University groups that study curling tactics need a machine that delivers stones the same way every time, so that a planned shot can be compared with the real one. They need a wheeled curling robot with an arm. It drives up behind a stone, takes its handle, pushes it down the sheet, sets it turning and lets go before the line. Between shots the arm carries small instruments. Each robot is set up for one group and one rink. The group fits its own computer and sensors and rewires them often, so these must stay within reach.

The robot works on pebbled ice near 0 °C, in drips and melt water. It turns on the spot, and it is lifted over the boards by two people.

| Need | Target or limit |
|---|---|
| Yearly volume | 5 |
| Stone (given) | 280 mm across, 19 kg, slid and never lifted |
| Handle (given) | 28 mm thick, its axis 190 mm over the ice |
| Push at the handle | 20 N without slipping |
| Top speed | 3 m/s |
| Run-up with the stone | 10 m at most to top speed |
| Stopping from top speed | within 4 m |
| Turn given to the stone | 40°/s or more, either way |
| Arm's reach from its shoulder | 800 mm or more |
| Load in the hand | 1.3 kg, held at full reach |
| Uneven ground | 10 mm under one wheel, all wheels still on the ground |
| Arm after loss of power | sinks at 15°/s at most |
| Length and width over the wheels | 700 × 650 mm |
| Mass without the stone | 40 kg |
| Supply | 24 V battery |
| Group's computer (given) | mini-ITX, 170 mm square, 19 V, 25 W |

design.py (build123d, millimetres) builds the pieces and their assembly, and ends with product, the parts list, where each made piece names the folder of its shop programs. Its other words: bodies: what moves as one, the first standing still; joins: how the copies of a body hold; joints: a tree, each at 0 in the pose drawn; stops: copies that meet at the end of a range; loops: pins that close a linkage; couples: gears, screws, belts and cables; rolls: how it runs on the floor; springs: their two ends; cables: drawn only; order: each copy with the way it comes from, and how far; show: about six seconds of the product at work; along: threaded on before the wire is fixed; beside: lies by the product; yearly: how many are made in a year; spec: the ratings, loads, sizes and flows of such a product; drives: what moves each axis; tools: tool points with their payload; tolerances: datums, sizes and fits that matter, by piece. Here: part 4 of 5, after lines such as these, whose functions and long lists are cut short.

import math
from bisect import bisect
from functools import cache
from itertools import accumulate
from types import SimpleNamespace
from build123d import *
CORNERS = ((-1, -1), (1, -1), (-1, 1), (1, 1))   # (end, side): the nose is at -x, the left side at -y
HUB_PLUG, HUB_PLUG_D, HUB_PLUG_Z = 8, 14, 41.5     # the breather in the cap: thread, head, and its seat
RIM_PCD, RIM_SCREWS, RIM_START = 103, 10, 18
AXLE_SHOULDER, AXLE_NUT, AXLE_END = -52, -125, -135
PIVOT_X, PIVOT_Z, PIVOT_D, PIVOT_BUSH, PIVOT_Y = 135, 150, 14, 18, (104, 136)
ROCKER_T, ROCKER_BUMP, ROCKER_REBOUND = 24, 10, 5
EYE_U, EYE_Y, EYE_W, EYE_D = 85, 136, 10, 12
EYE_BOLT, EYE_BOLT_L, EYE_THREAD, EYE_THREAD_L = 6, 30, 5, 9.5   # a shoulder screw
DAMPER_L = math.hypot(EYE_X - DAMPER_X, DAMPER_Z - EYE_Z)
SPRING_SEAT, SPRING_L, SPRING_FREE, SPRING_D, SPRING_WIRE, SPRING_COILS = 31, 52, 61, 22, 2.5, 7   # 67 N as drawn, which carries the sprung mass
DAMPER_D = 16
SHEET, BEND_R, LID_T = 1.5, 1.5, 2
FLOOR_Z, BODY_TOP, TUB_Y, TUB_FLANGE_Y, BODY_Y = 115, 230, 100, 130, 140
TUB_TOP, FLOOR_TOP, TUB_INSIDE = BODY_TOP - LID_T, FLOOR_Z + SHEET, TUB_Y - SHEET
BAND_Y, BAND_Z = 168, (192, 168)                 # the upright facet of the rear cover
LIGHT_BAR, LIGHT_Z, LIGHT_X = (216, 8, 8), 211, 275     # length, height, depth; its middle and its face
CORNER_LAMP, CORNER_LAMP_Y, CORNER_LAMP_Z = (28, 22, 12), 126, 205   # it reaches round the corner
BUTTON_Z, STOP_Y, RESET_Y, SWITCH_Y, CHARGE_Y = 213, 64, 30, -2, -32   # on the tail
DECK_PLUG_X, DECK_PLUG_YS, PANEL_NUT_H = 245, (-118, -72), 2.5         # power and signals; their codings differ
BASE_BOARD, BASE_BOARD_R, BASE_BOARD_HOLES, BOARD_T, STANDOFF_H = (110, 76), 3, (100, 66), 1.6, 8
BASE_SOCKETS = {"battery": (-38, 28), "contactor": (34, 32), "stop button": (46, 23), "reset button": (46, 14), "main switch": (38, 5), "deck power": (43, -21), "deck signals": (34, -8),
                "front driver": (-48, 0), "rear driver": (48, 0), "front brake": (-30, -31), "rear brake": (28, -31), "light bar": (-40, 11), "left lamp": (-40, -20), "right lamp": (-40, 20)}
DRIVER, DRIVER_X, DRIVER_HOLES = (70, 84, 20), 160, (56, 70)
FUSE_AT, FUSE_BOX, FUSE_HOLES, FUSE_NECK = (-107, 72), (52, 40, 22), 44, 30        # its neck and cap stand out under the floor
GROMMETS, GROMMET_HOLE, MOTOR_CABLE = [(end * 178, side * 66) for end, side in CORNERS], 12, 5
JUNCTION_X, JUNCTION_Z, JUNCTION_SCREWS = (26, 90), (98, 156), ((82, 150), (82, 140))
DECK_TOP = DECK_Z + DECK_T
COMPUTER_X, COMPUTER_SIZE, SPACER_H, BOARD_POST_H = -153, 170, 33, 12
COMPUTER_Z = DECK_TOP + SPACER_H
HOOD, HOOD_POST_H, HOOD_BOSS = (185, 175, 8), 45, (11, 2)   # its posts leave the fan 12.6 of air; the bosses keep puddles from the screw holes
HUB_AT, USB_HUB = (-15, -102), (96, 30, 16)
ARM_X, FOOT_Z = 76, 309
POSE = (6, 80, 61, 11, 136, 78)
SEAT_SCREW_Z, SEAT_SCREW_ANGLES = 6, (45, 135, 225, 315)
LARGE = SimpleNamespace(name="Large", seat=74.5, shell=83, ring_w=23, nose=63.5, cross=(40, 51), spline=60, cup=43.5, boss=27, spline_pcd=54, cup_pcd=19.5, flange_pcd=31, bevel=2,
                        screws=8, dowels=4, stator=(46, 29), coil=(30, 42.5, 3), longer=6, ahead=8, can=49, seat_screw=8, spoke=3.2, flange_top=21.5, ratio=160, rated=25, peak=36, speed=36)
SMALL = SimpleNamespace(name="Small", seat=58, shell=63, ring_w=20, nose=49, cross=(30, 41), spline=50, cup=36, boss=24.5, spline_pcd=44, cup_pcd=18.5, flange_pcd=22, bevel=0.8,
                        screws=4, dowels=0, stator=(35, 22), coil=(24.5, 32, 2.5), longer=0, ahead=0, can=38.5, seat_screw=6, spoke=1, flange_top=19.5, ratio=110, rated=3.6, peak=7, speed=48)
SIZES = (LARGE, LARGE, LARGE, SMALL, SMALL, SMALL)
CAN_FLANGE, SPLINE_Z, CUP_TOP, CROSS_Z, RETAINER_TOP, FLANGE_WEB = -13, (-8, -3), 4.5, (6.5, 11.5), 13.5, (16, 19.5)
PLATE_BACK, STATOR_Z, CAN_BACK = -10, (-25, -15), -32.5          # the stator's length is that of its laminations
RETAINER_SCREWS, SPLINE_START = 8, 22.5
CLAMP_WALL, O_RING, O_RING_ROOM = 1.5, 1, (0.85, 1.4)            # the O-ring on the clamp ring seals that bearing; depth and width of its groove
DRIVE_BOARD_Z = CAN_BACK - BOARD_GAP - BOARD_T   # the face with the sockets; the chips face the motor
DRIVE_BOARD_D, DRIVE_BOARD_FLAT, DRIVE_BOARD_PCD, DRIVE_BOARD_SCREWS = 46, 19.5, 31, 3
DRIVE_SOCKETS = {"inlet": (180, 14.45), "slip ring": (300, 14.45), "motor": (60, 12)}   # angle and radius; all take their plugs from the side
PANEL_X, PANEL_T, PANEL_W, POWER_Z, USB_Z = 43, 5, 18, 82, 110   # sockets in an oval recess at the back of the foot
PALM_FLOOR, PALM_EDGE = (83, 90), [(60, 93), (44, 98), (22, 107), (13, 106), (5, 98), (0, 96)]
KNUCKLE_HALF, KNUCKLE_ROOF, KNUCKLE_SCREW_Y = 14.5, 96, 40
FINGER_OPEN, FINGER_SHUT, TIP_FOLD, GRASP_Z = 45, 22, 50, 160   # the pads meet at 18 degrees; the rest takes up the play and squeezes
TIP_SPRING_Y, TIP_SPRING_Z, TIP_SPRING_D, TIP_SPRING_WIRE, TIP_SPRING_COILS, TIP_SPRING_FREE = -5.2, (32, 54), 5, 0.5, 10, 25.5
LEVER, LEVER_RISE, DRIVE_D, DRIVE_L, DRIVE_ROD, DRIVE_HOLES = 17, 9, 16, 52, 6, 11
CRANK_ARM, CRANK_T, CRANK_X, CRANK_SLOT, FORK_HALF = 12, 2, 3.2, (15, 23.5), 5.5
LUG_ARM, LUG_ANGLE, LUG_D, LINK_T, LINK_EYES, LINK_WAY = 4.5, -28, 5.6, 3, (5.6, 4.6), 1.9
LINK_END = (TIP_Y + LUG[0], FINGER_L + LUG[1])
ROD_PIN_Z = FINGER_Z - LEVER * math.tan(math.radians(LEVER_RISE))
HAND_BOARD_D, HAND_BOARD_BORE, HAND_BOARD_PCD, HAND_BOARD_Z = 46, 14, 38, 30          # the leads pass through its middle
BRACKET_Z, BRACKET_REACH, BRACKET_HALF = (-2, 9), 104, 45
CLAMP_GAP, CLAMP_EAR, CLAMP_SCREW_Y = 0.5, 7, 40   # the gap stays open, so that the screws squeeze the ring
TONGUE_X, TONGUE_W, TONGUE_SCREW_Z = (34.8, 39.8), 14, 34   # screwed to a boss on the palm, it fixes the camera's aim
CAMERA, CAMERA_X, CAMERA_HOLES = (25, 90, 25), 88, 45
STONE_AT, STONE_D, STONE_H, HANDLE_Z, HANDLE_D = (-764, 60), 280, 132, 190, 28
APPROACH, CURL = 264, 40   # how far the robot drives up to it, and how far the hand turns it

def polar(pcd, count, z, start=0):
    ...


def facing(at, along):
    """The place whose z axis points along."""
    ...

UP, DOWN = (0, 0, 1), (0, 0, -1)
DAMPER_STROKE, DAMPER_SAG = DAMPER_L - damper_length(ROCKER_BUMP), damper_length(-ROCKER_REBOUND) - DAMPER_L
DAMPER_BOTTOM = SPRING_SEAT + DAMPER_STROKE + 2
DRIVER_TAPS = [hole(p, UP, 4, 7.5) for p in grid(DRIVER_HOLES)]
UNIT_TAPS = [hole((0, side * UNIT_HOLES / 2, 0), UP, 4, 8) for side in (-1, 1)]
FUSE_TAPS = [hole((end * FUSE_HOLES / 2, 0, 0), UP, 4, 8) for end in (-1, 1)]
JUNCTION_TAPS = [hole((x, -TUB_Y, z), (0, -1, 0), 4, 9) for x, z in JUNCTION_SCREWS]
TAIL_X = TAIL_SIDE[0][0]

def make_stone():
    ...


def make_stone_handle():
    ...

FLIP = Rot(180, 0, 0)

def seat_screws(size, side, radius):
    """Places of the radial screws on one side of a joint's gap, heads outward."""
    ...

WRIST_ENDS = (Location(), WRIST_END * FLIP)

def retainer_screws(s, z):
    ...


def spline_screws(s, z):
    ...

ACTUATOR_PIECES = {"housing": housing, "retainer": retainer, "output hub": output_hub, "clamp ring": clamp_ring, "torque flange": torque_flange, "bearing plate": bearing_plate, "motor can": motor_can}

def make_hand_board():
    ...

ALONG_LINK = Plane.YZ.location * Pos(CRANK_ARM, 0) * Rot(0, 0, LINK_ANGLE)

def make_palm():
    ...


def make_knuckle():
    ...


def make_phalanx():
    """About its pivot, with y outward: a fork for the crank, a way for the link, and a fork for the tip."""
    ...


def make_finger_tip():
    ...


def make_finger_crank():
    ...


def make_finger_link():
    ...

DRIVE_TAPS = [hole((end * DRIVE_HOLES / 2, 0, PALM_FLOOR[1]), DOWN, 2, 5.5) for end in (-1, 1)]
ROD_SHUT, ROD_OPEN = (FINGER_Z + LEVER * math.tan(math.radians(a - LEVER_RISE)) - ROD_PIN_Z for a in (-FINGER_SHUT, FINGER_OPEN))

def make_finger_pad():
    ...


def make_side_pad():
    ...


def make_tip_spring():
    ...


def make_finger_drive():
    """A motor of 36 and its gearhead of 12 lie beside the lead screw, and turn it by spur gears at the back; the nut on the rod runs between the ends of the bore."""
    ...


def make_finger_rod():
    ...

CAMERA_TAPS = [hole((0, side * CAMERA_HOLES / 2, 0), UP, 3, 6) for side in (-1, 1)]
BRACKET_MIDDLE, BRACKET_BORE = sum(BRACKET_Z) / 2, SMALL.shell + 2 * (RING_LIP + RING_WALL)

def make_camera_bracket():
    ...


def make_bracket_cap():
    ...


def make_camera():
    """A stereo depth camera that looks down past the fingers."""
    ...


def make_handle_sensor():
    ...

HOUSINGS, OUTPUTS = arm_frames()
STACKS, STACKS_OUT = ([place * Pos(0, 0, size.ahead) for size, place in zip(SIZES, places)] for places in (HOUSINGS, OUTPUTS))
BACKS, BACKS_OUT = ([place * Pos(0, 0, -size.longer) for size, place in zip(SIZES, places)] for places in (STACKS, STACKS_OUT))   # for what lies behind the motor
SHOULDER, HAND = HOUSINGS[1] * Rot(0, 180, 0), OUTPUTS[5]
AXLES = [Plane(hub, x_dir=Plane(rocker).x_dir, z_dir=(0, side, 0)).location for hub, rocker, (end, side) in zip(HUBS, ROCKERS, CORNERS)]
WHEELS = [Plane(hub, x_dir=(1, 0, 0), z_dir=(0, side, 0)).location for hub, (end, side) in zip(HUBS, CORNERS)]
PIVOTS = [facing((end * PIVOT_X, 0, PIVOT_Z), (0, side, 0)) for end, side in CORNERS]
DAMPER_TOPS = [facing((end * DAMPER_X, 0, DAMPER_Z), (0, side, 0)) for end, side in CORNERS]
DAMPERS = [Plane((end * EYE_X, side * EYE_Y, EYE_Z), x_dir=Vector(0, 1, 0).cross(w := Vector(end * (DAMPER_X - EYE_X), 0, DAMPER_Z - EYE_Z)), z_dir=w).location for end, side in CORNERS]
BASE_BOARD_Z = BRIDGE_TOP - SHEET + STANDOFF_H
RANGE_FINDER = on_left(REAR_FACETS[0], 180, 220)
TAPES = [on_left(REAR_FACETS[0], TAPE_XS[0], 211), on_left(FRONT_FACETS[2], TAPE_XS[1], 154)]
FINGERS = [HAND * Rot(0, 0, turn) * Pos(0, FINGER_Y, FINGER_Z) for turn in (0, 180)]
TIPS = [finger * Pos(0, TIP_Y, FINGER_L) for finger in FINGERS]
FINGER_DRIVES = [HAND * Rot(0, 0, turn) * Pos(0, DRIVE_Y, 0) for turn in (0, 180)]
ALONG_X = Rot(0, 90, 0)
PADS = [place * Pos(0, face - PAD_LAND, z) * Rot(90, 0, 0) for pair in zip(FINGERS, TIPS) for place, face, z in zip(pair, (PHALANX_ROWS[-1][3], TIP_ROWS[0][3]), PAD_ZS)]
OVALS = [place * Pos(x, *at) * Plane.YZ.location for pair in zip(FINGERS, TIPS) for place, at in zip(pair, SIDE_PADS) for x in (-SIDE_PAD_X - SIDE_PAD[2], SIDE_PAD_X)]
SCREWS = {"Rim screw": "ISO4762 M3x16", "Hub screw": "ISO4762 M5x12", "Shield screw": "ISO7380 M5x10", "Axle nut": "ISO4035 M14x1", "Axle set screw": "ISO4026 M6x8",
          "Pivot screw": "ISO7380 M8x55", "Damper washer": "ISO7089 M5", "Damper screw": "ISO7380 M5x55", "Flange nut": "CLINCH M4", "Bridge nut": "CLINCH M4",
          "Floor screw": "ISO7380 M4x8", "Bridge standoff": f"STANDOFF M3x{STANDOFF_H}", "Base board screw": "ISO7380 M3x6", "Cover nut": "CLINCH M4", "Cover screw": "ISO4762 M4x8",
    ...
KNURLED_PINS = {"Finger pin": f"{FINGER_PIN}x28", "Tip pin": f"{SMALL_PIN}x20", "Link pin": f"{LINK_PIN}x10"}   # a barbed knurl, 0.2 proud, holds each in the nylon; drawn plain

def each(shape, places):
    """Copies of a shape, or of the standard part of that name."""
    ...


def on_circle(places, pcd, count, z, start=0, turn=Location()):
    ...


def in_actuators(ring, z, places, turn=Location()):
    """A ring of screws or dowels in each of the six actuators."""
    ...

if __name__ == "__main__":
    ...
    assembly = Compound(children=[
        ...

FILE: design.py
        *each("Retainer screw", in_actuators(retainer_screws, RETAINER_TOP, STACKS)),  # Retainer screw
        *each("Spline screw", in_actuators(spline_screws, CAN_FLANGE, STACKS, FLIP)),  # Spline screw
        *each("Drive board screw", on_circle(BACKS, DRIVE_BOARD_PCD, DRIVE_BOARD_SCREWS, DRIVE_BOARD_Z, 0, FLIP)),  # Drive board screw

        HAND * make_palm(),  # Palm-1
        *each("Palm insert", [*on_circle([HAND], HAND_BOARD_PCD, 2, HAND_BOARD_Z, 0, FLIP), *on_circle([HAND], 2 * KNUCKLE_SCREW_Y, 2, PALM_FLOOR[1], 90), HAND * Pos(TONGUE_X[0], 0, TONGUE_SCREW_Z) * ALONG_X]),  # Palm insert
        HAND * Pos(0, 0, HAND_BOARD_Z - BOARD_T) * make_hand_board(),  # Hand board-1
        *each("Hand board screw", on_circle([HAND], HAND_BOARD_PCD, 2, HAND_BOARD_Z - BOARD_T, 0, FLIP)),  # Hand board screw
        HAND * make_knuckle(),  # Knuckle-1
        *each("Knuckle screw", on_circle([HAND], 2 * KNUCKLE_SCREW_Y, 2, KNUCKLE_ROOF, 90)),  # Knuckle screw
        *each(make_finger_drive(), FINGER_DRIVES),  # Finger drive
        *each(make_finger_rod(), FINGER_DRIVES),  # Finger rod
        *each("Finger drive screw", on_circle(FINGER_DRIVES, DRIVE_HOLES, 2, KNUCKLE_ROOF)),  # Finger drive screw
        *each("Rod pin", [p * Pos(-6, 0, ROD_PIN_Z) * ALONG_X for p in FINGER_DRIVES]),  # Rod pin
        *each(make_finger_crank(), [p * Pos(x, 0, 0) * Plane.YZ.location * Rot(0, 0, LEVER_RISE) for p in FINGERS for x in (-CRANK_X - CRANK_T, CRANK_X)]),  # Finger crank
        *each("Crank pin", [p * Pos(-5, CRANK_ARM, 0) * ALONG_X for p in FINGERS]),  # Crank pin
        *each(make_finger_link(), [p * Pos(-LINK_T / 2, 0, 0) * ALONG_LINK for p in FINGERS]),  # Finger link
        *each("Link pin", [p * Pos(FORK_HALF - 10, *LINK_END) * ALONG_X for p in FINGERS]),  # Link pin
        *each(make_phalanx(), FINGERS),  # Phalanx
        *each("Finger pin", [p * Pos(KNUCKLE_HALF - 28, 0, 0) * ALONG_X for p in FINGERS]),  # Finger pin
        *each(make_finger_tip(), TIPS),  # Finger tip
        *each("Tip pin", [p * Pos(-10, 0, 0) * ALONG_X for p in TIPS]),  # Tip pin
        *each(make_tip_spring(), [p * Pos(0, TIP_SPRING_Y, TIP_SPRING_Z[0]) for p in FINGERS]),  # Tip spring
        *each(make_finger_pad(), PADS),  # Finger pad
        *each(make_side_pad(), OVALS),  # Side pad
        HAND * make_camera_bracket(),  # Camera bracket-1
        HAND * make_bracket_cap(),  # Bracket cap-1
        *each("Bracket insert", [HAND * facing((CLAMP_GAP, side * CLAMP_SCREW_Y, BRACKET_MIDDLE), (-1, 0, 0)) for side in (-1, 1)]),  # Bracket insert
        *each("Bracket screw", [HAND * facing((-CLAMP_EAR, side * CLAMP_SCREW_Y, BRACKET_MIDDLE), (-1, 0, 0)) for side in (-1, 1)]),  # Bracket screw
        *each("Tongue screw", [HAND * Pos(TONGUE_X[1], 0, TONGUE_SCREW_Z) * ALONG_X]),  # Tongue screw
        HAND * Pos(CAMERA_X, 0, BRACKET_Z[1]) * make_camera(),  # Camera-1
        *each("Camera screw", on_circle([HAND * Pos(CAMERA_X, 0, 0)], CAMERA_HOLES, 2, BRACKET_Z[0], 90, FLIP)),  # Camera screw
        HAND * Pos(CAMERA_X + CAMERA[0] / 2, BRACKET_HALF - 16, BRACKET_Z[1] + 7) * Plane.YZ.location * make_handle_sensor(),  # Handle sensor-1

        Pos(*STONE_AT) * make_stone(),  # Stone-1
        Pos(*STONE_AT) * make_stone_handle(),  # Stone handle-1
    ])


# ================================================================ the product
def made(names, material, finish, **more):
    return {name: {"folder": name.lower().replace(" ", "_"), "material": material, "finish": finish, **more} for name in names.split(", ")}


def bought(what, parts, **more):
    """parts: for each piece of one unit, its grams and its finish."""
    return {name: {"bought": what, "grams": grams, "finish": finish, **more} for name, (grams, finish) in parts.items()}


def thread(d, start, end, male=False, pitch=None):
    return {"male": male, "d": d, "pitch": pitch or {2: 0.4, 3: 0.5, 4: 0.7, 5: 0.8}[d], "from": list(start), "to": list(end)}


def tapped(holes):
    return [thread(h["d"], h["at"], Vector(h["at"]) + Vector(h["along"]) * h["depth"]) for h in holes]


def panel_thread(d):
    return [thread(d, (0, 0, 0), (0, 0, -8), True, 1)]


def nth(names, k=0, count=1):
    """The k-th set of count copies of each of the named pieces."""
    return [f"{name}-{k * count + i + 1}" for name in names.split(", ") for i in range(count)]


def sized(names, axis):
    """The copies in one axis's actuator of pieces that come large and small."""
    return [f"{SIZES[axis].name} {name}-{axis % 3 + 1}" for name in names.split(", ")]


def spot(place, *at):
    return list((place * Pos(*at or (0, 0, 0))).position)


def way(place, *along):
    return list(Plane(place).from_local_coords(along or UP) - place.position)


def put(copies, source=None, travel=40, **more):
    return {"put": copies, **({"from": list(source), "travel": travel} if source else {}), **more}


def group(name, steps, source=None, travel=40):
    """Builds name aside, and then puts it in."""
    return [{"group": name, "steps": steps}, put(["@" + name], source, travel)]


def pairs(first, second, how):
    return [[a, b, how] for a, b in zip(first, second * len(first) if len(second) == 1 else second)]


ALUMINIUM, NYLON = "aluminium 6061-T6", "PA12"
GLOSS_BLACK, RED, PALE = "#0c0c0e paint", "#c8161a paint", "#c9cbcd plastic"
PIECES = {
    **made("Tub, Battery bridge", "steel DC01", "black paint"), **made("Lid", "aluminium 5052-H32", RED), **made("Battery pad", "foam", "black rubber"),
    **made("Left front cover, Right front cover, Left rear cover, Right rear cover, Lead guard, Hood", NYLON, RED), **made("Nose, Tail", NYLON, "#15161a plastic"),
    **made("Pivot bar, Damper bar, Rail, Arm plate, Arm post", ALUMINIUM, "aluminium"), **made("Rocker, Rim, Bead ring, Riser", ALUMINIUM, "#161616 paint"),
    **made("Motor cover, Hub face", ALUMINIUM, "#b5121b paint"), **made("Dust shield", ALUMINIUM, "#161616 paint"),
    **made("Hub cap", "acetal (POM)", "black plastic"), **made("Deck", "plywood", "#d9d6cc paint"),
    **made("Pivot sleeve, Damper post, Axle, Large rotor shaft, Small rotor shaft", "stainless steel 303", "stainless steel"), **made("Road spring", "spring steel", RED), **made("Tip spring", "stainless steel 304", "stainless steel"),
    **made("Finger crank, Finger link", "phosphor bronze", "bronze"),
    **made("Foot, Shoulder, Upper arm, Forearm", "aluminium A356", GLOSS_BLACK), **made("Wrist, Palm", NYLON, GLOSS_BLACK), **made("Seat ring", ALUMINIUM, GLOSS_BLACK),
    **made("Large ring, Small ring", NYLON, "#b4b8ba plastic", flexible=True), **made("Knuckle, Phalanx, Finger tip", NYLON, PALE), **made("Finger pad, Side pad", "rubber", "#34343c rubber"),
    **made("Camera bracket, Bracket cap, Board insulator", NYLON, "white plastic"), **made("Base board, Arm board, Drive board, Hand board", "FR4", "green plastic"),
    **made(", ".join(f"{size.name} {name}" for size in (LARGE, SMALL) for name in ACTUATOR_PIECES), "aluminium 7075-T6", "aluminium"), **made("Wrist drive board", "FR4", "blue plastic"),
    **{name: {"bought": what, **({"finish": "stainless steel"} if name in ("Rim screw", "Hub screw", "Shield screw", "Lock screw") else {})} for name, what in SCREWS.items()},
    **{name: {"bought": f"hardened knurled pin {size}", "material": "stainless steel 420", "finish": "stainless steel"} for name, size in KNURLED_PINS.items()},
    **bought("sealed ball bearing 6903-2RS, 17 x 30 x 7", {"Wheel bearing inner": (5, "steel"), "Wheel bearing outer": (13, "steel")}, material="bearing steel 100Cr6"),
    **bought("sealed ball bearing 6702-2RS, 15 x 21 x 4", {"Rotor bearing inner": (1.2, "steel"), "Rotor bearing outer": (2.3, "steel")}, material="bearing steel 100Cr6"),
    **bought("shaft seal G 17 x 23 x 3", {"Wheel seal": (1.3, "black rubber")}, material="rubber NBR"), **bought("V-ring seal V-10A", {"V-ring": (0.4, "black rubber")}, material="rubber NBR"),
    **{f"{size.name} O-ring": {"bought": f"ORING {size.cross[0] + 2 * CLAMP_WALL:g}x{O_RING}", "material": "rubber NBR"} for size in (LARGE, SMALL)},
    **{name: piece for where, number in (("Wheel", 6903), ("Rotor", 6702))
       for name, piece in bought(f"wave washer for a {number} bearing", {f"{where} wave washer": (0.3, "steel")}, material="spring steel", flexible=True).items()},
    **bought("breather plug M8 x 1", {"Hub plug": (3, "stainless steel")}, material="stainless steel 303", threads=[thread(HUB_PLUG, (0, 0, 0), (0, 0, -5), True, 1)]),
    **bought("foam-cored tyre 170 x 90, bead 109", {"Tyre": (850, "#1b1b1b rubber")}, material="rubber"),
    **bought("outer-rotor brushless motor kit 83 x 30, 24 V 150 W, with Hall sensors", {"Wheel stator": (700, "copper"), "Wheel magnets": (300, "steel")}),
    **bought(f"oil damper, {DAMPER_L + DAMPER_SAG:.0f} between eyes when out, {DAMPER_STROKE + DAMPER_SAG:.0f} stroke", {"Damper body": (35, "#b5121b paint"), "Damper rod": (20, "steel")}),
    **bought("damper preload ring M16 x 1", {"Preload ring": (3, "aluminium")}, threads=[thread(DAMPER_D, (0, 0, SPRING_SEAT + SPRING_L), (0, 0, SPRING_SEAT + SPRING_L + 4), pitch=1)]),
    **bought("flanged sintered bronze bush 14 x 18 x 34", {"Pivot bush": (25, "bronze")}, material="sintered bronze"), **bought("grommet 5 x 12", {"Grommet": (1, "black rubber")}, material="rubber"),
    **bought("oblong grommet 8 x 14", {"Slot grommet": (0.5, "black rubber")}, material="rubber"), **bought("cable bush 5 x 8", {"Lead bush": (0.6, "black rubber")}, material="rubber"),
    **bought("parallel key 6 x 6 x 12", {"Stator key": (3, "steel")}, material="steel C45"),
    **bought("shoulder screw 6 x 30, M5", {"Eye bolt": (10, "blackened steel")}, material="alloy steel 42CrMo4", threads=[thread(EYE_THREAD, (0, 0, -EYE_BOLT_L), (0, 0, -EYE_BOLT_L - EYE_THREAD_L), True)]),
    **bought("large washer 8.4 x 24 x 2", {"Pivot washer": (6, "stainless steel")}, material="stainless steel 304"),
    **bought("large washer 6.4 x 18 x 1.6", {"Plate washer": (3, "stainless steel")}, material="stainless steel 304"),
    **bought("lithium battery 24 V 15 Ah with protection board and thermistor", {"Battery": (2600, "blue plastic")}),
    **bought("two-channel brushless driver 24 V, 2 x 20 A, CAN, with a quick-stop input", {"Wheel driver": (220, "aluminium")}, threads=tapped(DRIVER_TAPS)),
    **bought("contactor 24 V 80 A with an auxiliary make contact", {"Contactor": (70, "black plastic")}, threads=tapped(UNIT_TAPS)),
    **bought("relay 24 V with four break contacts of 30 A", {"Brake relay": (60, "black plastic")}, threads=tapped(UNIT_TAPS)),
    **bought("fuse box with screw cap and fuses of 60 A, 15 A and 5 A", {"Main fuse": (55, "black plastic"), "Fuse cap": (5, "black plastic")}),
    **bought("LED light bar 24 V 3 W", {"Light bar": (20, "#9a9a70 plastic")}), **bought("LED lamp 24 V 1 W", {"Corner lamp": (6, "#8e9ac0 plastic")}),
    **bought("latching stop button M16, 24 V 3 A", {"Stop button": (18, "red plastic")}, threads=panel_thread(16)),
    **bought("latching push switch M16, 24 V 3 A", {"Main switch": (15, "stainless steel")}, threads=panel_thread(16)),
    **bought("momentary push button M16, 24 V 3 A", {"Reset button": (14, "blue plastic")}, threads=panel_thread(16)),
    **bought("charging socket M12 for a barrel plug 5.5 x 2.5, 5 A", {"Charging socket": (8, "stainless steel")}, threads=panel_thread(12)),
    **bought("L-coded power socket M12 with its plug, 4 poles, 16 A", {"Deck plug": (22, "black plastic")}, threads=panel_thread(12)),
    **bought("A-coded signal socket M12 with its plug, 5 poles, 4 A", {"Deck signal plug": (18, "black plastic")}, threads=panel_thread(12)),
    **{name: piece for d, word in ((16, "Switch"), (12, "Socket")) for name, piece in bought(f"panel nut M{d} x 1", {f"{word} nut": (2, "nickel")}, threads=[thread(d, (0, 0, 0), (0, 0, -PANEL_NUT_H), pitch=1)]).items()},
    **bought("sensor junction box with three plugs, 5 V", {"Junction box": (120, "black plastic")}, threads=tapped(JUNCTION_TAPS)),
    **bought("radio receiver 5 V with its plug", {"Receiver": (15, "aluminium"), "Receiver plug": (8, "black plastic")}), **bought("laser range finder 5 V", {"Range finder": (12, "#202224 plastic")}),
    **bought("cloth tape 22 wide", {"Lead tape": (0.3, "#26262a rubber")}, material="fabric"), **bought("end cap for a 1540 profile", {"Rail cap": (2, "black plastic")}, material="PA6"),
    **bought(f"hexagon stand-off M3 x {BOARD_POST_H}, male and female", {"Board post": (2, "brass")}, material="brass C360",
             threads=[thread(3, (0, 0, 0), (0, 0, -6), True), thread(3, (0, 0, BOARD_POST_H), (0, 0, BOARD_POST_H - 7))]),
    **bought(f"hexagon stand-off M3 x {HOOD_POST_H}, male and female", {"Hood post": (10, "brass")}, material="brass C360",
             threads=[thread(3, (0, 0, 0), (0, 0, -6), True), thread(3, (0, 0, HOOD_POST_H), (0, 0, HOOD_POST_H - 7))]),
    **bought("knurled thumb screw M3 x 10", {"Hood screw": (4, "stainless steel")}, material="stainless steel 303", threads=[thread(3, (0, 0, 0), (0, 0, -10), True)]),
    **bought("slot nut M5 for a 6 slot", {"Slot nut": (5, "zinc steel")}, material="mild steel S235", threads=[thread(5, (0, 0, 0), (0, 0, 4.5))]),
    **bought(f"hexagon spacer M3 x {SPACER_H}", {"Spacer": (5, "brass")}, material="brass C360", threads=[thread(3, (0, 0, 0), (0, 0, SPACER_H))]),
    **bought("mini-ITX computer kit 19 V 25 W with heat sink, fan and two aerials", {"Computer": (260, "#3d4030 plastic"), "Heat sink": (150, "aluminium"), "Aerial": (12, "black plastic")}),
    **bought("converter 24 V to 19 V, 5 A, fused", {"Converter": (270, "aluminium")}), **bought("24 V supply filter with relay and a 7.5 A blade fuse under a flap", {"Arm supply": (160, "#24262c plastic")}),
    **bought("four-port USB hub with CAN adapter and plugs", {"USB hub": (60, "black plastic")}),
    **bought("T-coded power socket M12 with its metal plug, 4 poles, 24 V 12 A", {"Arm power plug": (35, "chrome")}, threads=panel_thread(12)),
    **bought("USB panel socket M12 with its plug", {"Arm data plug": (10, "black plastic")}, threads=panel_thread(12)),
    **bought("frameless brushless motor 46 x 16, 24 V, 0.25 N m, with Hall sensors and thermistor", {"Large stator": (104, "copper"), "Large rotor": (45, "steel")}),
    **bought("frameless brushless motor 35 x 10, 24 V, 0.06 N m, with Hall sensors and thermistor", {"Small stator": (38, "copper"), "Small rotor": (9, "steel")}),
    **bought("strain wave reducer, flat component set size 17, 160:1, with Oldham hub", {"Large circular spline": (50, "steel"), "Large flexspline": (20, "steel"), "Large wave generator": (32, "steel")}),
    **bought("strain wave reducer, flat component set size 14, 110:1, with Oldham hub", {"Small circular spline": (33, "steel"), "Small flexspline": (13, "steel"), "Small wave generator": (18, "steel")}),
    **bought("crossed roller bearing 40 x 51 x 5", {"Large output bearing outer": (14, "steel"), "Large output bearing inner": (11, "steel")}),
    **bought("crossed roller bearing 30 x 41 x 5", {"Small output bearing outer": (11, "steel"), "Small output bearing inner": (8, "steel")}),
    **bought("two-pole encoder magnet ring 11 x 18 x 3, NdFeB", {"Output encoder": (3.6, "nickel")}), **bought("foil strain gauge, 1 mm grid, 1 kOhm, matched to aluminium", {"Strain gauge": (0.01, "copper")}),
    **bought("capsule slip ring 12.5 x 18, 8 ways of 3 A, with leads and plugs", {"Slip ring case": (6, "black plastic"), "Large slip ring core": (3, "black plastic"), "Small slip ring core": (3, "black plastic")}),
    **bought("slit cable bush 5 x 9", {"Stem bush": (0.2, "black rubber")}, material="rubber"),
    **bought("folded linear actuator 16 x 30 x 52, 24 V 11 W gear motor beside its lead screw, 130 N", {"Finger drive": (84, "steel"), "Finger rod": (9, "steel")}),
    **bought("stereo depth camera 90 x 25 x 25, USB", {"Camera": (72, "white plastic")}, threads=tapped(CAMERA_TAPS)), **bought("laser distance sensor 5 V", {"Handle sensor": (5, "#2a2a2a plastic")}),
    **bought("curling stone with its handle", {"Stone": (18700, "#77776a stone"), "Stone handle": (350, "#c8231a plastic")}, prop=True),
}
PIECES["Damper body"]["threads"] = [thread(DAMPER_D, (0, 0, SPRING_SEAT + SPRING_L + 5), (0, 0, SPRING_SEAT + SPRING_L - 10), True, 1)]
PIECES["Main fuse"]["threads"] = [*tapped(FUSE_TAPS), thread(FUSE_NECK, (0, 0, 0), (0, 0, -9), True, 1.5)]
PIECES["Fuse cap"]["threads"] = [thread(FUSE_NECK, (0, 0, -SHEET), (0, 0, -10), pitch=1.5)]
PIECES["Finger drive"]["threads"] = tapped(DRIVE_TAPS)

BODIES, JOINS, JOINTS, COUPLES, LOOPS, STOPS, SPRINGS, DRIVES = {"base": ["Tub-1"]}, [], [], [], [], [], [], []


def joint(name, kind, on, moves, place, axis, **more):
    JOINTS.append({"name": name, "type": kind, "on": on, "moves": moves, "at": spot(place), "axis": list(axis), **more})


# ---------------------------------------------------------------- the four corners
CORNER_NAMES = ("front left", "rear left", "front right", "rear right")
SUSPENSION_STEPS, WHEEL_STEPS = [], []
for k, (corner, (end, side)) in enumerate(zip(CORNER_NAMES, CORNERS)):
    rocker, wheel, damper, piston = (f"{corner} {word}" for word in ("rocker", "wheel", "damper", "piston"))
    out, inward, lift = (0, side, 0), (0, -side, 0), (0, -end, 0)
    covers, inners, outers = (nth(name, k, 2) for name in ("Motor cover", "Wheel bearing inner", "Wheel bearing outer"))
    BODIES[rocker] = nth("Rocker, Pivot bush, Eye bolt, Axle, Axle nut, Axle set screw, Stator key, Slot grommet, Lead bush, Wheel stator, Wheel wave washer", k) + inners
    BODIES[wheel] = nth("Rim, Tyre, Wheel magnets, Hub face, Hub cap, Hub plug, Dust shield, Wheel seal", k) + covers + outers + nth("Bead ring", k, 2) + nth("Rim screw", k, 2 * RIM_SCREWS) + nth("Hub screw, Shield screw", k, 3)
    BODIES[damper], BODIES[piston] = nth("Damper body, Preload ring, Road spring", k), nth("Damper rod", k)
    JOINS += [*pairs(nth("Pivot bush", k), nth("Rocker", k), "press"), *pairs(nth("Wheel stator, Slot grommet, Lead bush", k) + inners[1:], nth("Axle", k), "press"), *pairs(outers, covers, "press"),
              *pairs(nth("Wheel magnets", k), nth("Rim", k), "glue"), *pairs(nth("Tyre, Wheel seal", k), nth("Rim, Dust shield", k), "press")]
    joint(rocker, "hinge", "base", rocker, PIVOTS[k] * Pos(0, 0, sum(PIVOT_Y) / 2), lift, range=[-ROCKER_REBOUND, ROCKER_BUMP])
    joint(wheel, "hinge", rocker, wheel, WHEELS[k], (0, -1, 0))
    joint(damper, "hinge", "base", damper, DAMPER_TOPS[k] * Pos(0, 0, EYE_Y), lift)
    joint(piston, "slide", damper, piston, DAMPERS[k] * Pos(0, 0, DAMPER_BOTTOM + 3), way(DAMPERS[k]))
    LOOPS.append({"between": [rocker, piston], "at": spot(DAMPERS[k]), "axis": list(lift)})
    STOPS += [{"joint": rocker, "at": angle, "between": nth("Damper rod, Damper body", k)} for angle in (-ROCKER_REBOUND, ROCKER_BUMP)]
    SPRINGS.append({"copy": f"Road spring-{k + 1}", "from": [damper, spot(DAMPERS[k], 0, 0, SPRING_SEAT + SPRING_L)], "to": [piston, spot(DAMPERS[k], 0, 0, SPRING_SEAT)]})
    DRIVES.append({"joint": wheel, "by": nth("Wheel stator, Wheel magnets", k), "rated": 4, "peak": 10, "speed": 2020, "brake": False})
    strut = group(f"{corner} strut", [put(nth("Damper body, Damper rod", k)), put(nth("Road spring", k), way(DAMPERS[k]), 80), put(nth("Preload ring", k), way(DAMPERS[k]), 30)], way(DAMPERS[k]))
    SUSPENSION_STEPS += [put(nth("Pivot sleeve, Damper post", k), out),
                         *group(f"{corner} arm", [put(nth("Rocker", k)), put(nth("Pivot bush", k), out), *strut, put(nth("Eye bolt", k), inward, 45)], out, 60),
                         put(nth("Pivot washer, Damper washer", k), out), put(nth("Pivot screw, Damper screw", k), out, 60)]
    closing = [step for i, source in enumerate((out, inward)) for step in (
        *group(f"{corner} cover {i + 1}", [put([covers[i]]), put([inners[i], outers[i]], [-v for v in source], 15)], source, 120),
        put(nth("Bead ring", 2 * k + i), source, 110), put(nth("Rim screw", 2 * k + i, RIM_SCREWS), source, 20))]
    WHEEL_STEPS += [*group(f"{corner} hub motor", [put(nth("Axle", k)), put(nth("Stator key, Slot grommet", k), way(AXLES[k], 1, 0, 0), 12), put(nth("Wheel stator", k), out, 60), put(nth("Wheel wave washer", k), out, 15),
                                                   put(nth("Lead bush", k), inward, 12),
                                                   *group(f"{corner} rotor", [put(nth("Rim", k)), put(nth("Wheel magnets", k), out, 50), put(nth("Tyre", k), out, 80)], out, 90), *closing,
                                                   *group(f"{corner} shield", [put(nth("Dust shield", k)), put(nth("Wheel seal", k), out, 8)], inward, 110), put(nth("Shield screw", k, 3), inward, 15),
                                                   *group(f"{corner} hub", [put(nth("Hub face", k)), put(nth("Hub cap", k), inward, 10)], out), put(nth("Hub screw", k, 3) + nth("Hub plug", k), out, 20)], out, 100),
                    put(nth("Axle nut", k), inward, 14), put(nth("Axle set screw", k), way(AXLES[k], 1, 0, 0), 12)]

# ---------------------------------------------------------------- the six axes
AXIS_NAMES = ("base turn", "shoulder", "elbow", "forearm roll", "wrist", "hand roll")
LINKS = ("base", "shoulder link", "upper arm", "forearm", "first wrist link", "second wrist link", "hand")
SHELLS = (["Shoulder-1"], ["Upper arm-1"], ["Forearm-1"], [*nth("Seat ring", 0, 2), "Wrist-1"], [*nth("Seat ring", 1, 2), "Wrist-2"], ["Seat ring-5", "Palm-1"])
# The slip rings have no end, but the camera's lead runs outside: the controller holds the four turning axes to one full turn, and the lead has slack for it
RANGES = [[-180 - POSE[0], 180 - POSE[0]], [-133 - POSE[1], 133 - POSE[1]], [-161 - POSE[2], 161 - POSE[2]], [-180, 180], [-180, 180], [-180, 180]]
HAND_STEPS = [put(["Palm-1"]), put(["Seat ring-5"], way(HAND, *DOWN), 15), put(nth("Palm insert", 0, 2), way(HAND, *DOWN), 35), put(nth("Palm insert", 1, 2), way(HAND), 25), put(["Palm insert-5"], way(HAND, 1, 0, 0), 10),
              *group("knuckle", [put(["Knuckle-1"]), *(put(nth("Finger drive, Finger rod", k), way(HAND, *DOWN)) for k in (0, 1)), put(nth("Finger drive screw", 0, 4), way(HAND))], way(HAND), 70),
              put(nth("Knuckle screw", 0, 2), way(HAND)), put(["Hand board-1"], way(HAND, *DOWN)), put(nth("Hand board screw", 0, 2), way(HAND, *DOWN))]
SHELL_STEPS = {**{k: [put(SHELLS[k][2:]), *(put([ring], way(OUTPUTS[k] * end, *DOWN), 15) for ring, end in zip(SHELLS[k], WRIST_ENDS))] for k in (3, 4)}, 5: HAND_STEPS}
ARM_STEPS = []
for k, (axis, size, inner, outer) in enumerate(zip(AXIS_NAMES, SIZES, LINKS, LINKS[1:])):
    rotor, front, back = f"{axis} rotor", way(HOUSINGS[k]), way(HOUSINGS[k], *DOWN)
    inners, outers = nth("Rotor bearing inner", k, 2), nth("Rotor bearing outer", k, 2)
    seats = [nth(f"{size.name} seat screw", k % 3 * 2 + i, len(SEAT_SCREW_ANGLES)) for i in (0, 1)]
    before = sum(s.screws for s in SIZES[:k])
    screws = {**{name: [f"{name} screw-{before + i + 1}" for i in range(size.screws)] for name in ("Cup", "Flange", "Spline")},
              "Retainer": nth("Retainer screw", k, RETAINER_SCREWS), "Drive board": nth("Drive board screw", k, DRIVE_BOARD_SCREWS)}
    board, pins, foils = nth("Drive board" if size is LARGE else "Wrist drive board", k % 3), nth("Cup dowel", k, size.dowels), nth("Strain gauge", k, 4)
    BODIES[inner] += [*sized("housing, retainer, O-ring, bearing plate, motor can, stator, circular spline, output bearing outer, slip ring core", k), *nth("Rotor wave washer, Board insulator, Stem bush", k), *board,
                      *outers, *seats[0], *screws["Retainer"], *screws["Spline"], *screws["Drive board"]]
    BODIES[outer] = [*SHELLS[k], *sized("torque flange, output hub, clamp ring, flexspline, output bearing inner, ring", k), *nth("Output encoder, Slip ring case, V-ring", k), *foils, *pins,
                     *seats[1], *screws["Cup"], *screws["Flange"]]
    BODIES[rotor] = [*sized("rotor shaft, rotor, wave generator", k), *inners]
    JOINS += [*pairs(sized("stator, rotor", k), sized("motor can, rotor shaft", k), "glue"), *pairs(inners + sized("wave generator", k), sized("rotor shaft", k), "press"),
              *pairs(outers[:1] + sized("output bearing outer, output bearing inner", k), sized("bearing plate, housing, output hub", k), "press"),
              *pairs(nth("Output encoder, Slip ring case", k), sized("output hub", k), "glue"), *pairs(foils, sized("torque flange", k), "glue"), *pairs(pins + nth("V-ring", k), sized("output hub", k), "press"),
              *pairs(sized("slip ring core", k) + board, nth("Stem bush", k), "press"), *pairs(sized("ring", k), SHELLS[k][:1], "clamp")]
    joint(axis, "hinge", inner, outer, HOUSINGS[k], back if k == 1 else front, range=RANGES[k])
    joint(rotor, "hinge", inner, rotor, STACKS[k] * Pos(0, 0, sum(STATOR_Z) / 2), back if k == 1 else front)
    COUPLES.append({"follows": rotor, "drive": axis, "ratio": -size.ratio, "between": sized("wave generator, flexspline", k), "unit": True})
    DRIVES.append({"joint": axis, "by": sized("stator, rotor", k), "rated": size.rated, "peak": size.peak, "speed": size.speed, "brake": False})
    output = [put(sized("output hub", k)), *([put(pins, front, 20)] if pins else []), put(sized("flexspline", k), back, 55), put(screws["Cup"], back, 20), put(nth("V-ring", k), back, 45),
              put(sized("output bearing inner, output bearing outer", k), front, 15)]
    motor = [put(sized("bearing plate", k)), put([inners[0], outers[0]], back, 10),
             *group(f"{axis} shaft", [put(sized("rotor shaft", k)), put(sized("rotor", k), back, 25)], back, 20), put(sized("wave generator", k), front, 10),
             *group(f"{axis} can", [put(sized("motor can", k)), put(nth("Rotor wave washer", k), front, 30), put([inners[1], outers[1]], front, 30), put(sized("stator", k), front, 25)], back, 35)]
    actuator = [put(sized("housing", k)), *group(f"{axis} output", output, front, 60), put(sized("clamp ring", k), front, 10), put(sized("O-ring", k), front, 10),
                put(sized("retainer", k), front, 10), put(screws["Retainer"], front, 10), *group(f"{axis} flange", [put(sized("torque flange", k)), put(foils, front, 8)], front, 30), put(screws["Flange"], front, 15),
                put(sized("circular spline", k), back, 40), *group(f"{axis} motor", motor, back, 45), put(screws["Spline"], back, 40),
                put(nth("Output encoder", k), back, 8), put(nth("Slip ring case", k) + sized("slip ring core", k), front, 70), put(nth("Board insulator", k), back, 8),
                put(board, back, 8), put(screws["Drive board"], back, 10), put(nth("Stem bush", k), back, 8)]
    radial = [[put([copy], way(frames[k] * p), 12) for copy, p in zip(copies, seat_screws(size, side, 0))] for copies, frames, side in zip(seats, (HOUSINGS, OUTPUTS), (-1, 1))]
    shell = group(f"{outer} shell", SHELL_STEPS[k], front, 40) if k in SHELL_STEPS else [put(SHELLS[k], front, 40)]
    ARM_STEPS += [*group(f"{axis} actuator", actuator, front, 45), *radial[0], *shell, *radial[1], put(sized("ring", k), in_place="opened")]

# ---------------------------------------------------------------- the two fingers
BODIES["hand"] += [*nth("Hand board, Knuckle, Camera bracket, Bracket cap, Camera, Handle sensor, Tongue screw"), *nth("Palm insert", 0, 5), *nth("Finger drive screw", 0, 4),
                   *nth("Hand board screw, Knuckle screw, Finger drive, Finger pin, Camera screw, Bracket insert, Bracket screw", 0, 2)]
for k, which in enumerate(("first", "second")):
    drive, crank, link, finger, tip = (f"{which} finger{word}" for word in (" drive", " crank", " link", "", " tip"))
    across, pads, ovals, cranks = way(FINGERS[k], 1, 0, 0), nth("Finger pad", k, 2), nth("Side pad", k, 4), nth("Finger crank", k, 2)
    BODIES[drive], BODIES[crank], BODIES[link] = nth("Finger rod, Rod pin", k), cranks + nth("Crank pin", k), nth("Finger link", k)
    BODIES[finger], BODIES[tip] = nth("Phalanx, Tip pin, Tip spring", k) + pads[:1] + ovals[:2], nth("Finger tip, Link pin", k) + pads[1:] + ovals[2:]
    JOINS += [*pairs(nth("Rod pin, Tip pin, Link pin", k), nth("Finger rod, Phalanx, Finger tip", k), "press"), *pairs(nth("Finger pin", k), ["Knuckle-1"], "press"),
              *pairs(cranks, nth("Crank pin", k), "press"), *pairs(pads + ovals, nth("Phalanx, Finger tip, Phalanx, Phalanx, Finger tip, Finger tip", k), "glue")]
    joint(drive, "slide", "hand", drive, FINGER_DRIVES[k] * Pos(0, 0, PALM_FLOOR[1]), way(HAND), range=[ROD_SHUT, ROD_OPEN], after={tip: 0})   # only its spring keeps the tip straight
    joint(crank, "hinge", "hand", crank, FINGERS[k], across)
    joint(link, "hinge", crank, link, FINGERS[k] * Pos(0, CRANK_ARM, 0), across)
    joint(finger, "hinge", "hand", finger, FINGERS[k], across)
    joint(tip, "hinge", finger, tip, TIPS[k], across, range=[0, TIP_FOLD], after={drive: 0})
    LOOPS += [{"between": [crank, drive], "type": "slot", "at": spot(FINGER_DRIVES[k], 0, 0, ROD_PIN_Z), "axis": across, "along": way(FINGERS[k] * Rot(LEVER_RISE, 0, 0), 0, 1, 0)},
              {"between": [link, tip], "at": spot(FINGERS[k], 0, *LINK_END), "axis": across}]
    STOPS += [{"joint": tip, "at": angle, "between": nth("Finger tip, Phalanx", k)} for angle in (0, TIP_FOLD)]
    SPRINGS.append({"copy": f"Tip spring-{k + 1}", **{end: [body, spot(FINGERS[k], 0, TIP_SPRING_Y, z)] for end, body, z in zip(("from", "to"), (finger, tip), TIP_SPRING_Z)}})
    DRIVES.append({"joint": drive, "by": nth("Finger drive, Finger rod", k), "rated": 130, "peak": 200, "speed": 17, "brake": False})
    linkage = [put(cranks[1:]), put(nth("Crank pin", k), across, 15), put(nth("Finger link", k), way(FINGERS[k], -1, 0, 0), 10), put(cranks[:1], way(FINGERS[k], -1, 0, 0), 10)]
    unit = [put(nth("Phalanx", k)), *group(f"{which} linkage", linkage, way(FINGERS[k] * ALONG_LINK, -1, 0, 0), 62), put(nth("Tip spring", k), way(HAND), 20), put(nth("Finger tip", k), way(HAND), 20),
            put(nth("Tip pin, Link pin", k), across, 25), put(pads, way(FINGERS[k], 0, -1, 0), 8), put(ovals[::2], way(FINGERS[k], -1, 0, 0), 8), put(ovals[1::2], across, 8)]
    HAND_STEPS += [*group(f"{which} finger unit", unit, way(HAND)), put(nth("Finger pin, Rod pin", k), across, 35)]
ARM_STEPS += [*group("camera mount", [put(["Camera bracket-1"]), put(nth("Bracket insert", 0, 2), way(HAND, -1, 0, 0), 10)], way(HAND, 1, 0, 0), 60), put(["Tongue screw-1"], way(HAND, 1, 0, 0), 12),
              put(["Bracket cap-1"], way(HAND, -1, 0, 0), 45), put(nth("Bracket screw", 0, 2), way(HAND, -1, 0, 0), 20),
              put(["Camera-1"], way(HAND)), put(nth("Camera screw", 0, 2), way(HAND, *DOWN), 20), put(["Handle sensor-1"], way(HAND, 1, 0, 0), 10)]

# ---------------------------------------------------------------- the stone
BODIES["stone"] = nth("Stone, Stone handle")
joint("stone", "turn-slide", "base", "stone", Pos(*STONE_AT), (-1, 0, 0), about=UP, range=[-APPROACH, 150], loose=True)

# ---------------------------------------------------------------- chassis and deck
COVERS = nth("Left front cover, Right front cover, Left rear cover, Right rear cover")
JOINS += [*pairs(nth("Flange nut", 0, 6) + nth("Cover nut", 0, 8), ["Tub-1"], "press"), *pairs(nth("Grommet", 0, 4), ["Tub-1"], "snap"), *pairs(nth("Bridge nut, Bridge standoff", 0, 4), ["Battery bridge-1"], "press"),
          *pairs(nth("Battery pad", 0, 3), ["Battery bridge-1", "Tub-1", "Tub-1"], "glue"), *pairs(nth("Lead tape", 0, 2), ["Left rear cover-1", "Left front cover-1"], "glue"),
          *pairs(nth("End insert", 0, 4), ["Nose-1"], "press"), *pairs(nth("End insert", 1, 4), ["Tail-1"], "press"), *pairs(["Light bar-1", *nth("Corner lamp", 0, 2)], ["Nose-1"], "glue"),
          *pairs(nth("Receiver, Range finder"), ["Left rear cover-1"], "glue"), *pairs(nth("USB hub, Lead guard"), ["Deck-1"], "glue"),
          *pairs(nth("Rail cap", 0, 2), nth("Rail", 0, 2), "press"), *pairs(nth("Seat ring", 0, 5), ["Wrist-1", "Wrist-1", "Wrist-2", "Wrist-2", "Palm-1"], "glue"), *pairs(nth("Palm insert", 0, 5), ["Palm-1"], "press"),
          *pairs(nth("Bracket insert", 0, 2), ["Camera bracket-1"], "press"), ["Camera bracket-1", "Small ring-3", "clamp"], ["Handle sensor-1", "Camera-1", "glue"]]
LEFT, RIGHT, AHEAD, ASTERN = (0, -1, 0), (0, 1, 0), (-1, 0, 0), (1, 0, 0)
ORDER = [put(["Tub-1"]), put(nth("Flange nut", 0, 6) + nth("Cover nut", 0, 8), DOWN, 10), put(nth("Grommet", 0, 4), UP, 10), put(["Junction box-1"], LEFT, 20), put(nth("Junction screw", 0, 2), RIGHT, 12),
         put([*nth("Wheel driver, Brake relay", 0, 2), *nth("Contactor, Main fuse")], UP, 130),
         put(nth("Floor screw", 0, 16), DOWN, 12), put(["Fuse cap-1"], DOWN, 12), put(["Battery pad-2"], RIGHT), put(["Battery pad-3"], LEFT), put(["Battery-1"], UP, 130), put(nth("Pivot bar, Damper bar", 0, 2), UP, 100), *SUSPENSION_STEPS,

         *group("nose", [put(["Nose-1"]), put(nth("End insert", 0, 2), LEFT, 10), put(nth("End insert", 1, 2), RIGHT, 10), put(["Light bar-1", *nth("Corner lamp", 0, 2)], AHEAD, 20)], AHEAD),
         *group("tail", [put(["Tail-1"]), put(nth("End insert", 2, 2), LEFT, 10), put(nth("End insert", 3, 2), RIGHT, 10), put(nth("Stop button, Reset button, Main switch, Charging socket"), ASTERN, 30),
                         put(nth("Deck plug, Deck signal plug"), UP, 20), put([*nth("Switch nut", 0, 3), "Socket nut-1"], AHEAD, 25), put(["Socket nut-2", "Socket nut-3"], DOWN, 12)], ASTERN),
         *(put(nth("End screw", k, 2), source, 12) for k, source in enumerate((LEFT, RIGHT, LEFT, RIGHT))),
         *(put([cover], out, 110) for cover, out in zip(COVERS, (LEFT, RIGHT) * 2)), put(nth("Cover screw", 0, 8), DOWN, 12),
         put(nth("Receiver, Receiver plug"), LEFT, 10), put(["Range finder-1"], way(RANGE_FINDER), 10), *(put(nth("Lead tape", k), way(TAPES[k]), 5) for k in (0, 1)), *WHEEL_STEPS,
         *group("bridge", [put(["Battery bridge-1"]), put(nth("Bridge nut", 0, 4), UP, 10), put(nth("Bridge standoff", 0, 4), DOWN, 12), put(["Battery pad-1"], DOWN, 80)], UP, 130),
         put(nth("Floor screw", 4, 4), DOWN, 12), put(["Base board-1"], UP), put(nth("Base board screw", 0, 4), UP), put(["Lid-1"], UP), put(nth("Rail", 0, 2), UP), put(nth("Rail screw", 0, 6), UP),
         *(put([f"Slot nut-{k + 1}" for k in copies], AHEAD, 320) for copies in ((1, 3), (0, 2))), put(nth("Rail cap", 0, 2), AHEAD, 10),
         *group("deck", [put(["Deck-1"]), put(nth("Riser", 0, 2), UP), *group("arm mount", [put(["Arm plate-1"]), put(["Arm post-1"], UP), put(nth("Post screw", 0, 4), DOWN, 25)], UP),
                         put(nth("Plate bolt", 0, 4), UP, 70), put(nth("Plate washer", 0, 4), DOWN, 15), put(nth("Plate nut", 0, 4), DOWN, 15), put(nth("Spacer", 0, 4), UP), put(nth("Spacer screw", 0, 4), DOWN, 30)], UP),
         put(nth("Deck screw", 0, 4), UP), put([*nth("Computer, Heat sink"), *nth("Aerial", 0, 2)], UP), put(nth("Board post", 0, 3) + nth("Hood post", 0, 4), UP, 12), put(["Hood-1"], UP), put(nth("Hood screw", 0, 4), UP, 20), put(nth("Converter, Arm supply, USB hub"), UP),
         put(nth("Ear screw", 0, 4), UP, 20), put(["Lead guard-1"], LEFT, 10),
         put(["Arm board-1"], UP), put(nth("Arm board screw", 0, 3), UP),
         *group("foot", [put(["Foot-1"]), put(nth("Arm power plug, Arm data plug"), ASTERN, 15), put(["Socket nut-4", "Socket nut-5"], AHEAD, 10)], UP, 70),
         *(put(nth("Lock screw", k), source, 25) for k, source in enumerate((LEFT, RIGHT))), *ARM_STEPS, put(nth("Stone, Stone handle"), UP)]


# ---------------------------------------------------------------- cables
# Battery rail, 24 V (29.4 when full), 15 Ah, held to 50 A by the drivers: battery + > fuse box (60 A) > contactor > both wheel drivers; battery - to the drivers
#   (6 mm2 each). Each driver runs two hub motors (6 A rated, 16 A peak) by one lead with three phases and the Hall sensors' wires. Behind its 60 A the fuse box
#   also fuses the logic rail (15 A) and the charging socket's lead (5 A); it opens under the floor.
# Logic rail, 24 V: fuse box > base board and its main switch. The board makes 3.3 V (0.2 A), talks CAN to the drivers and the deck, and switches the lamps
#   (0.3 A); lamps and stop line (0.6 A) have a resettable fuse each.
# Stop line: stop button > latch relay, which only the reset button pulls in > ARMED. That is the drivers' quick-stop input, so they brake at once into the
#   battery (3 m/s in 2 s on ice). It also runs by the signal plug, the arm supply and the arm's power lead to a gate on the arm board, which silences the arm's
#   bus: every drive holds its place within 10 ms. A timer of plain parts (HELD) then drops the contactor and the arm supply's relay after 3 s.
# Wheel brakes: the relays' coils are fed from the base board through the contactor's auxiliary contact, never from the drivers' side. The contactor opens with
#   the main switch, a reset of the controller, or a logic rail outside 20 to 31 V (battery or fuse gone); the relays then short the hub motors' phases.
# Deck rail, 24 V, 11 A at most: base board > deck plug (L-coded) > converter (19 V, 2 A, to the computer) and arm supply (7.5 A fuse, to the foot's metal plug).
#   The signal plug (A-coded) brings up CAN for the adapter in the USB hub, ground, ARMED and HELD.
# USB, 5 V, 2 A: computer > camera (with the handle sensor), hub, arm board and junction box (receiver, range finder).
# Arm rail, 24 V, with RS-485: arm board > each drive board > its slip ring > the next, and last the hand board. Three ways of 3 A carry each pole; all axes at
#   their peak and both fingers at their rating take 3 x 2 + 3 x 0.7 + 2 x 0.45 = 9 A, the controller's limit, which the fuse passes for minutes. A drive board feeds
#   its motor, holds it to its peak current, and reads its Hall sensors and thermistor, its output's magnet ring and the gauges of the flange before it; the hand
#   board drives both finger motors (0.7 A at their peak) and reads the last flange's gauges. A TVS array guards the bus at every socket.
#   No axis has a brake. Without supply, the break contact of a relay on the arm board lays the rail across 1 ohm, and each motor brakes itself through its
#   bridge's diodes with no chip awake: 16 N m at the shoulder drive 0.5 A through 5 ohms and 1.4 V of diodes, so it sinks at 8 degrees a second.
CABLES = []


def lead(d, finish, *stations):
    """stations: (body, place, [points]); a point is (x, y, z), or (x, y, z, direction) where that is set."""
    points = [(body, (place * Pos(*p[:3])).position, way(place, *p[3]) if len(p) > 3 else None) for body, place, run in stations for p in run]
    through = []
    for k, (body, here, heading) in enumerate(points):
        before, after = points[max(k - 1, 0)][1], points[min(k + 1, len(points) - 1)][1]
        heading = heading or list(sum((step.normalized() for step in (here - before, after - here) if step.length), Vector()).normalized())
        through.append([body, list(here), heading])
    CABLES.append({"d": d, "finish": finish, "through": through})


def coil(r, turns, pitch, start=0):
    """The points of a loose coil about z."""
    return [polar(2 * r, 1, pitch * k / 6, start + 60 * k)[0] for k in range(round(6 * turns) + 1)]


def wire(d, finish, *points):
    lead(d, finish, ("base", Location(), points))


def two_cores(d, start, *run, end):
    for finish, step in ((RED_WIRE, -0.6 * d), (BLACK, 0.6 * d)):
        wire(d, finish, plugged(start, UP, 2 * step), *((x, y, z + step) for x, y, z in run), (*end[:2], end[2] + step, AHEAD))


def plugged(name, heading=UP, aside=0):
    x, y = BASE_SOCKETS[name]
    return (x + aside, y, BOARD_TOP, heading)


BLACK, RED_WIRE, YELLOW, GREY = "black rubber", "red plastic", "yellow plastic", "grey plastic"
BOARD_TOP, DRIVER_END, FUSE_TOP = BASE_BOARD_Z + BOARD_T, DRIVER_HOLES[1] / 2 + 7, FLOOR_TOP + FUSE_BOX[2]
for k, (corner, (end, side)) in enumerate(zip(CORNER_NAMES, CORNERS)):
    x, y = GROMMETS[k]
    lead(MOTOR_CABLE, BLACK, ("base", Location(), [(x, side * DRIVER_END, 134, (0, side, 0)), (x, y, FLOOR_Z + 1, DOWN), (x + end * 14, y + side * 3, 90), (x + end * 36, y + side * 16, 82)]),
         (f"{corner} rocker", AXLES[k], [(0, 0, AXLE_END - 2, UP), (0, 0, -80, UP), (0, 0, -28.5, UP), (4.4, 0, -17.9, (1, 0, 1)), (15, 0, -13.5, ASTERN), (26, 0, -13.5, ASTERN)]))
wire(4.5, RED_WIRE, (-75, 72, 170, AHEAD), (-100, 72, FUSE_TOP, DOWN))
wire(4.5, RED_WIRE, (-108, 62, FUSE_TOP, UP), (-104, 64, 178), (-70, 66, 194), (60, 66, 194), (92, 66, 180), (96, 66, FLOOR_TOP + 36, DOWN))
wire(4.5, RED_WIRE, (108, 62, FLOOR_TOP + 36, UP), (122, 46, 175), (150, 28, 168), (160, 22, FLOOR_TOP + 20, DOWN))
wire(4.5, RED_WIRE, (106, 80, FLOOR_TOP + 36, UP), (96, 79, 186), (60, 76, 200), (-90, 74, 202), (-146, 44, 182), (-160, 22, FLOOR_TOP + 20, DOWN))
for end in (-1, 1):
    wire(4.5, BLACK, (end * 75, -62, 172, (end, 0, 0)), (end * 140, -44, 172), (end * 160, -22, FLOOR_TOP + 20, DOWN))
    wire(3, BLACK, plugged("rear driver" if end > 0 else "front driver"), (end * 70, 0, 214), (end * 140, 0, 186), (end * 160, 0, FLOOR_TOP + 20, DOWN))
    wire(6, BLACK, (end * 106, -70, FLOOR_TOP + 30, UP), (end * 124, -64, 170), (end * 156, -50, 166), (end * 174, -32, FLOOR_TOP + 20, DOWN))   # a brake relay's phases
    wire(3, BLACK, plugged("rear brake" if end > 0 else "front brake"), (end * 44, -50, 217), (end * 84, -78, 200), (end * 94, -80, FLOOR_TOP + 30, DOWN))   # and its coil
wire(3, RED_WIRE, (-94, 82, FUSE_TOP, UP), (-92, 84, 190), (-74, 62, 216), (-44, 34, 216), plugged("battery", DOWN, 2.5))
wire(3, BLACK, (-75, -74, 160, AHEAD), (-90, -72, 176), (-84, -62, 206), (-72, -30, 212), (-58, 14, 213), (-45, 26, 210), plugged("battery", DOWN, -2.5))
wire(2.4, RED_WIRE, (-75, 86, 156, AHEAD), (-84, 86, FUSE_TOP, DOWN))
wire(3.5, BLACK, plugged("contactor"), (52, 42, 214), (96, 54, 196), (102, 60, FLOOR_TOP + 36, DOWN))   # its coil and its auxiliary contact
for y, depth, name in ((STOP_Y, 24, "stop button"), (RESET_Y, 22, "reset button"), (SWITCH_Y, 22, "main switch")):
    wire(3, BLACK, plugged(name), (70, BASE_SOCKETS[name][1] + 4, 219), (190, y, 217), (TAIL_X - depth, y, BUTTON_Z, ASTERN))
for finish, step in ((RED_WIRE, -1.3), (BLACK, 1.3)):
    start = [(-88, 58, FUSE_TOP, UP), (-84, 56, 186), (-50, 50, 203), (70, 48, 203), (140, 0, 206)] if finish == RED_WIRE else [(75, -54, 164, ASTERN), (130, -40, 186)]
    wire(2.4, finish, *start, (190, CHARGE_Y + step, 214), (TAIL_X - 12, CHARGE_Y + step, BUTTON_Z, ASTERN))
    wire(2.4, finish, plugged("deck power", UP, 1.5 * step), (70, -30 + step, 219), (190, -60 + step, 216), (228 + step, -74 + step, 210), (243 + step, -88, 208), (245 + step, -106, 207),
         (DECK_PLUG_X + step, DECK_PLUG_YS[0], BODY_TOP - 12, UP))
wire(3.5, BLACK, plugged("deck signals"), (70, -18, 219), (190, -46, 216), (228, -60, 204), (DECK_PLUG_X, DECK_PLUG_YS[1], BODY_TOP - 12, UP))
two_cores(1.4, "light bar", (-70, 10, 219), (-200, 6, 216), (-235, 0, LIGHT_Z), (-255, 0, LIGHT_Z), end=(LIGHT_BAR[2] - LIGHT_X, 0, LIGHT_Z))
for side in (-1, 1):
    two_cores(1.4, "right lamp" if side > 0 else "left lamp", (-70, side * 24, 220), (-200, side * 50, 217), (-236, side * 76, 214), (-250, side * 80, 210), (-252, side * 104, 206),
              end=(CORNER_LAMP[2] + 1 - LIGHT_X, side * CORNER_LAMP_Y, CORNER_LAMP_Z))

# On the deck and the left flank
PORT_X, PORT_Z, PLUG_TOP = COMPUTER_X + COMPUTER_SIZE / 2, COMPUTER_Z + 6, DECK_TOP + USB_HUB[2] + 18
for finish, dy in ((RED_WIRE, 0), (YELLOW, 4)):
    wire(2.5, finish, (DECK_PLUG_X, DECK_PLUG_YS[0] + dy / 2, BODY_TOP + 28, UP), (240, -112 + dy, 296), (216, -106 + dy, 314 - dy), (186, -100 + dy, 308 - dy), (176, -98 + dy, DECK_TOP + 32, DOWN))
    wire(2.5, finish, (158, -100 + dy, 276, AHEAD), (136, -108 + dy, 280), (112, -112 + dy, 292 - dy), (88, -106 + dy, 276), (44, -80 + dy, 272), (-36, -77 + dy, 284), (PORT_X, -60 + dy, PORT_Z, AHEAD))
for finish, x in ((RED_WIRE, 200), (BLACK, 204)):
    wire(2.5, finish, (x, -53, 280, RIGHT), (x, -25, 284, RIGHT))
wire(3, BLACK, (DECK_PLUG_X, DECK_PLUG_YS[1] + 2, BODY_TOP + 28, UP), (240, -44, 284), (226, -14, 282), (210, -8, 280, AHEAD))
wire(7, GREY, (210, 18, 282, ASTERN), (234, 14, 304), (226, 6, 344), (198, 1, 378), (ARM_X + PANEL_X + 42, 0, FOOT_Z + POWER_Z, AHEAD))
wire(4, BLACK, (ARM_X + PANEL_X + 20, 0, FOOT_Z + USB_Z, ASTERN), (158, -18, 400), (150, -36, 356), (112, -50, 343), (50, -52, 340), (-10, -42, 318), (PORT_X, -36, PORT_Z + 3, AHEAD))
wire(4, BLACK, (HUB_AT[0] + 25.5, HUB_AT[1], PLUG_TOP, UP), (2, -84, 326), (-22, -50, 332), (-44, -20, 312), (PORT_X, -12, PORT_Z, AHEAD))
wire(3.5, BLACK, (DECK_PLUG_X, DECK_PLUG_YS[1], BODY_TOP + 28, UP), (236, -56, 300), (190, -42, 322), (120, -58, 318), (40, -84, 328), (2, -100, 322), (HUB_AT[0] + 8.5, HUB_AT[1], PLUG_TOP, DOWN))
wire(4, GREY, (HUB_AT[0] - 25.5, HUB_AT[1], PLUG_TOP, UP), (-30, -108, 338), (0, -128, 322), (16, -146, 266), (18, -166, 212), (10, -176, 172), (2, -164, 118), (12, -142, 104), (JUNCTION_X[0], -128, 112, ASTERN))
wire(4, BLACK, (COMPUTER_X - 50, -40, COMPUTER_Z, DOWN), (-216, -70, 274), (-236, -128, 269), (-226, -150, 238), (-188, -170, 184), (-140, -164, 126), (-84, -152, 108), (-30, -134, 104), (JUNCTION_X[0], -114, 118, ASTERN))
wire(4, BLACK, (JUNCTION_X[0], -134, 132, AHEAD), (-4, -152, 110), (-36, -162, 82), (-58, -156, 82), (-50, -142, 102), (-14, -124, 104), (JUNCTION_X[0], -106, 106, ASTERN))
wire(3, BLACK, (50, -BAND_Y - 6.5, 182.5, AHEAD), (32, -178, 170), (30, -162, 140), (JUNCTION_X[0] + 12, -152, 126, (1, 1, -1)))
wire(3, BLACK, (160, -157, 224, AHEAD), (120, -166, 212), (80, -188, 196), (66, -184, 168), (JUNCTION_X[0] + 34, -152, 140, (0, 1, -0.6)))
for finish, step in ((RED_WIRE, 0), (BLACK, 3)):   # spare length, bunched under the junction box
    lead(2, finish, ("base", Location(), [(50 + step, -128, JUNCTION_Z[0], DOWN)]), ("base", Pos(76 + step, -134, 92 - step) * Rot(-12, 0, 0), coil(24, 1.5, -3, 200)), ("base", Location(), [(84 + step, -112, JUNCTION_Z[0], UP)]))
for dy in (-8, 34):
    lead(4, BLACK, ("base", Location(), [(COMPUTER_X - 40, dy, COMPUTER_Z, DOWN)]), ("base", Pos(COMPUTER_X, dy - 22, DECK_TOP + 14 + dy / 4), coil(46, 1.2, -5, 180)),
         ("base", Location(), [(-96, dy / 4 - 98, 268), (HUB_AT[0] - USB_HUB[0] / 2, HUB_AT[1] + dy / 6, 270, ASTERN)]))

# In the arm. The cores are 1 across, lie loose side by side and bend on 3; each set is drawn as one lead
# Each has a loop of spare length, so that it is plugged in the open before its shell or actuator is pushed home
BUS_D, MOUTH, SOCKET_Z = 3.5, 3.9, DRIVE_BOARD_Z - 1.8   # MOUTH: from a socket's middle
INLET = [(-DRIVE_SOCKETS["inlet"][1] - MOUTH, 0, SOCKET_Z, ASTERN)]
ROUND_THE_EDGE = [(-22, 0, SOCKET_Z - 4.5), *INLET]
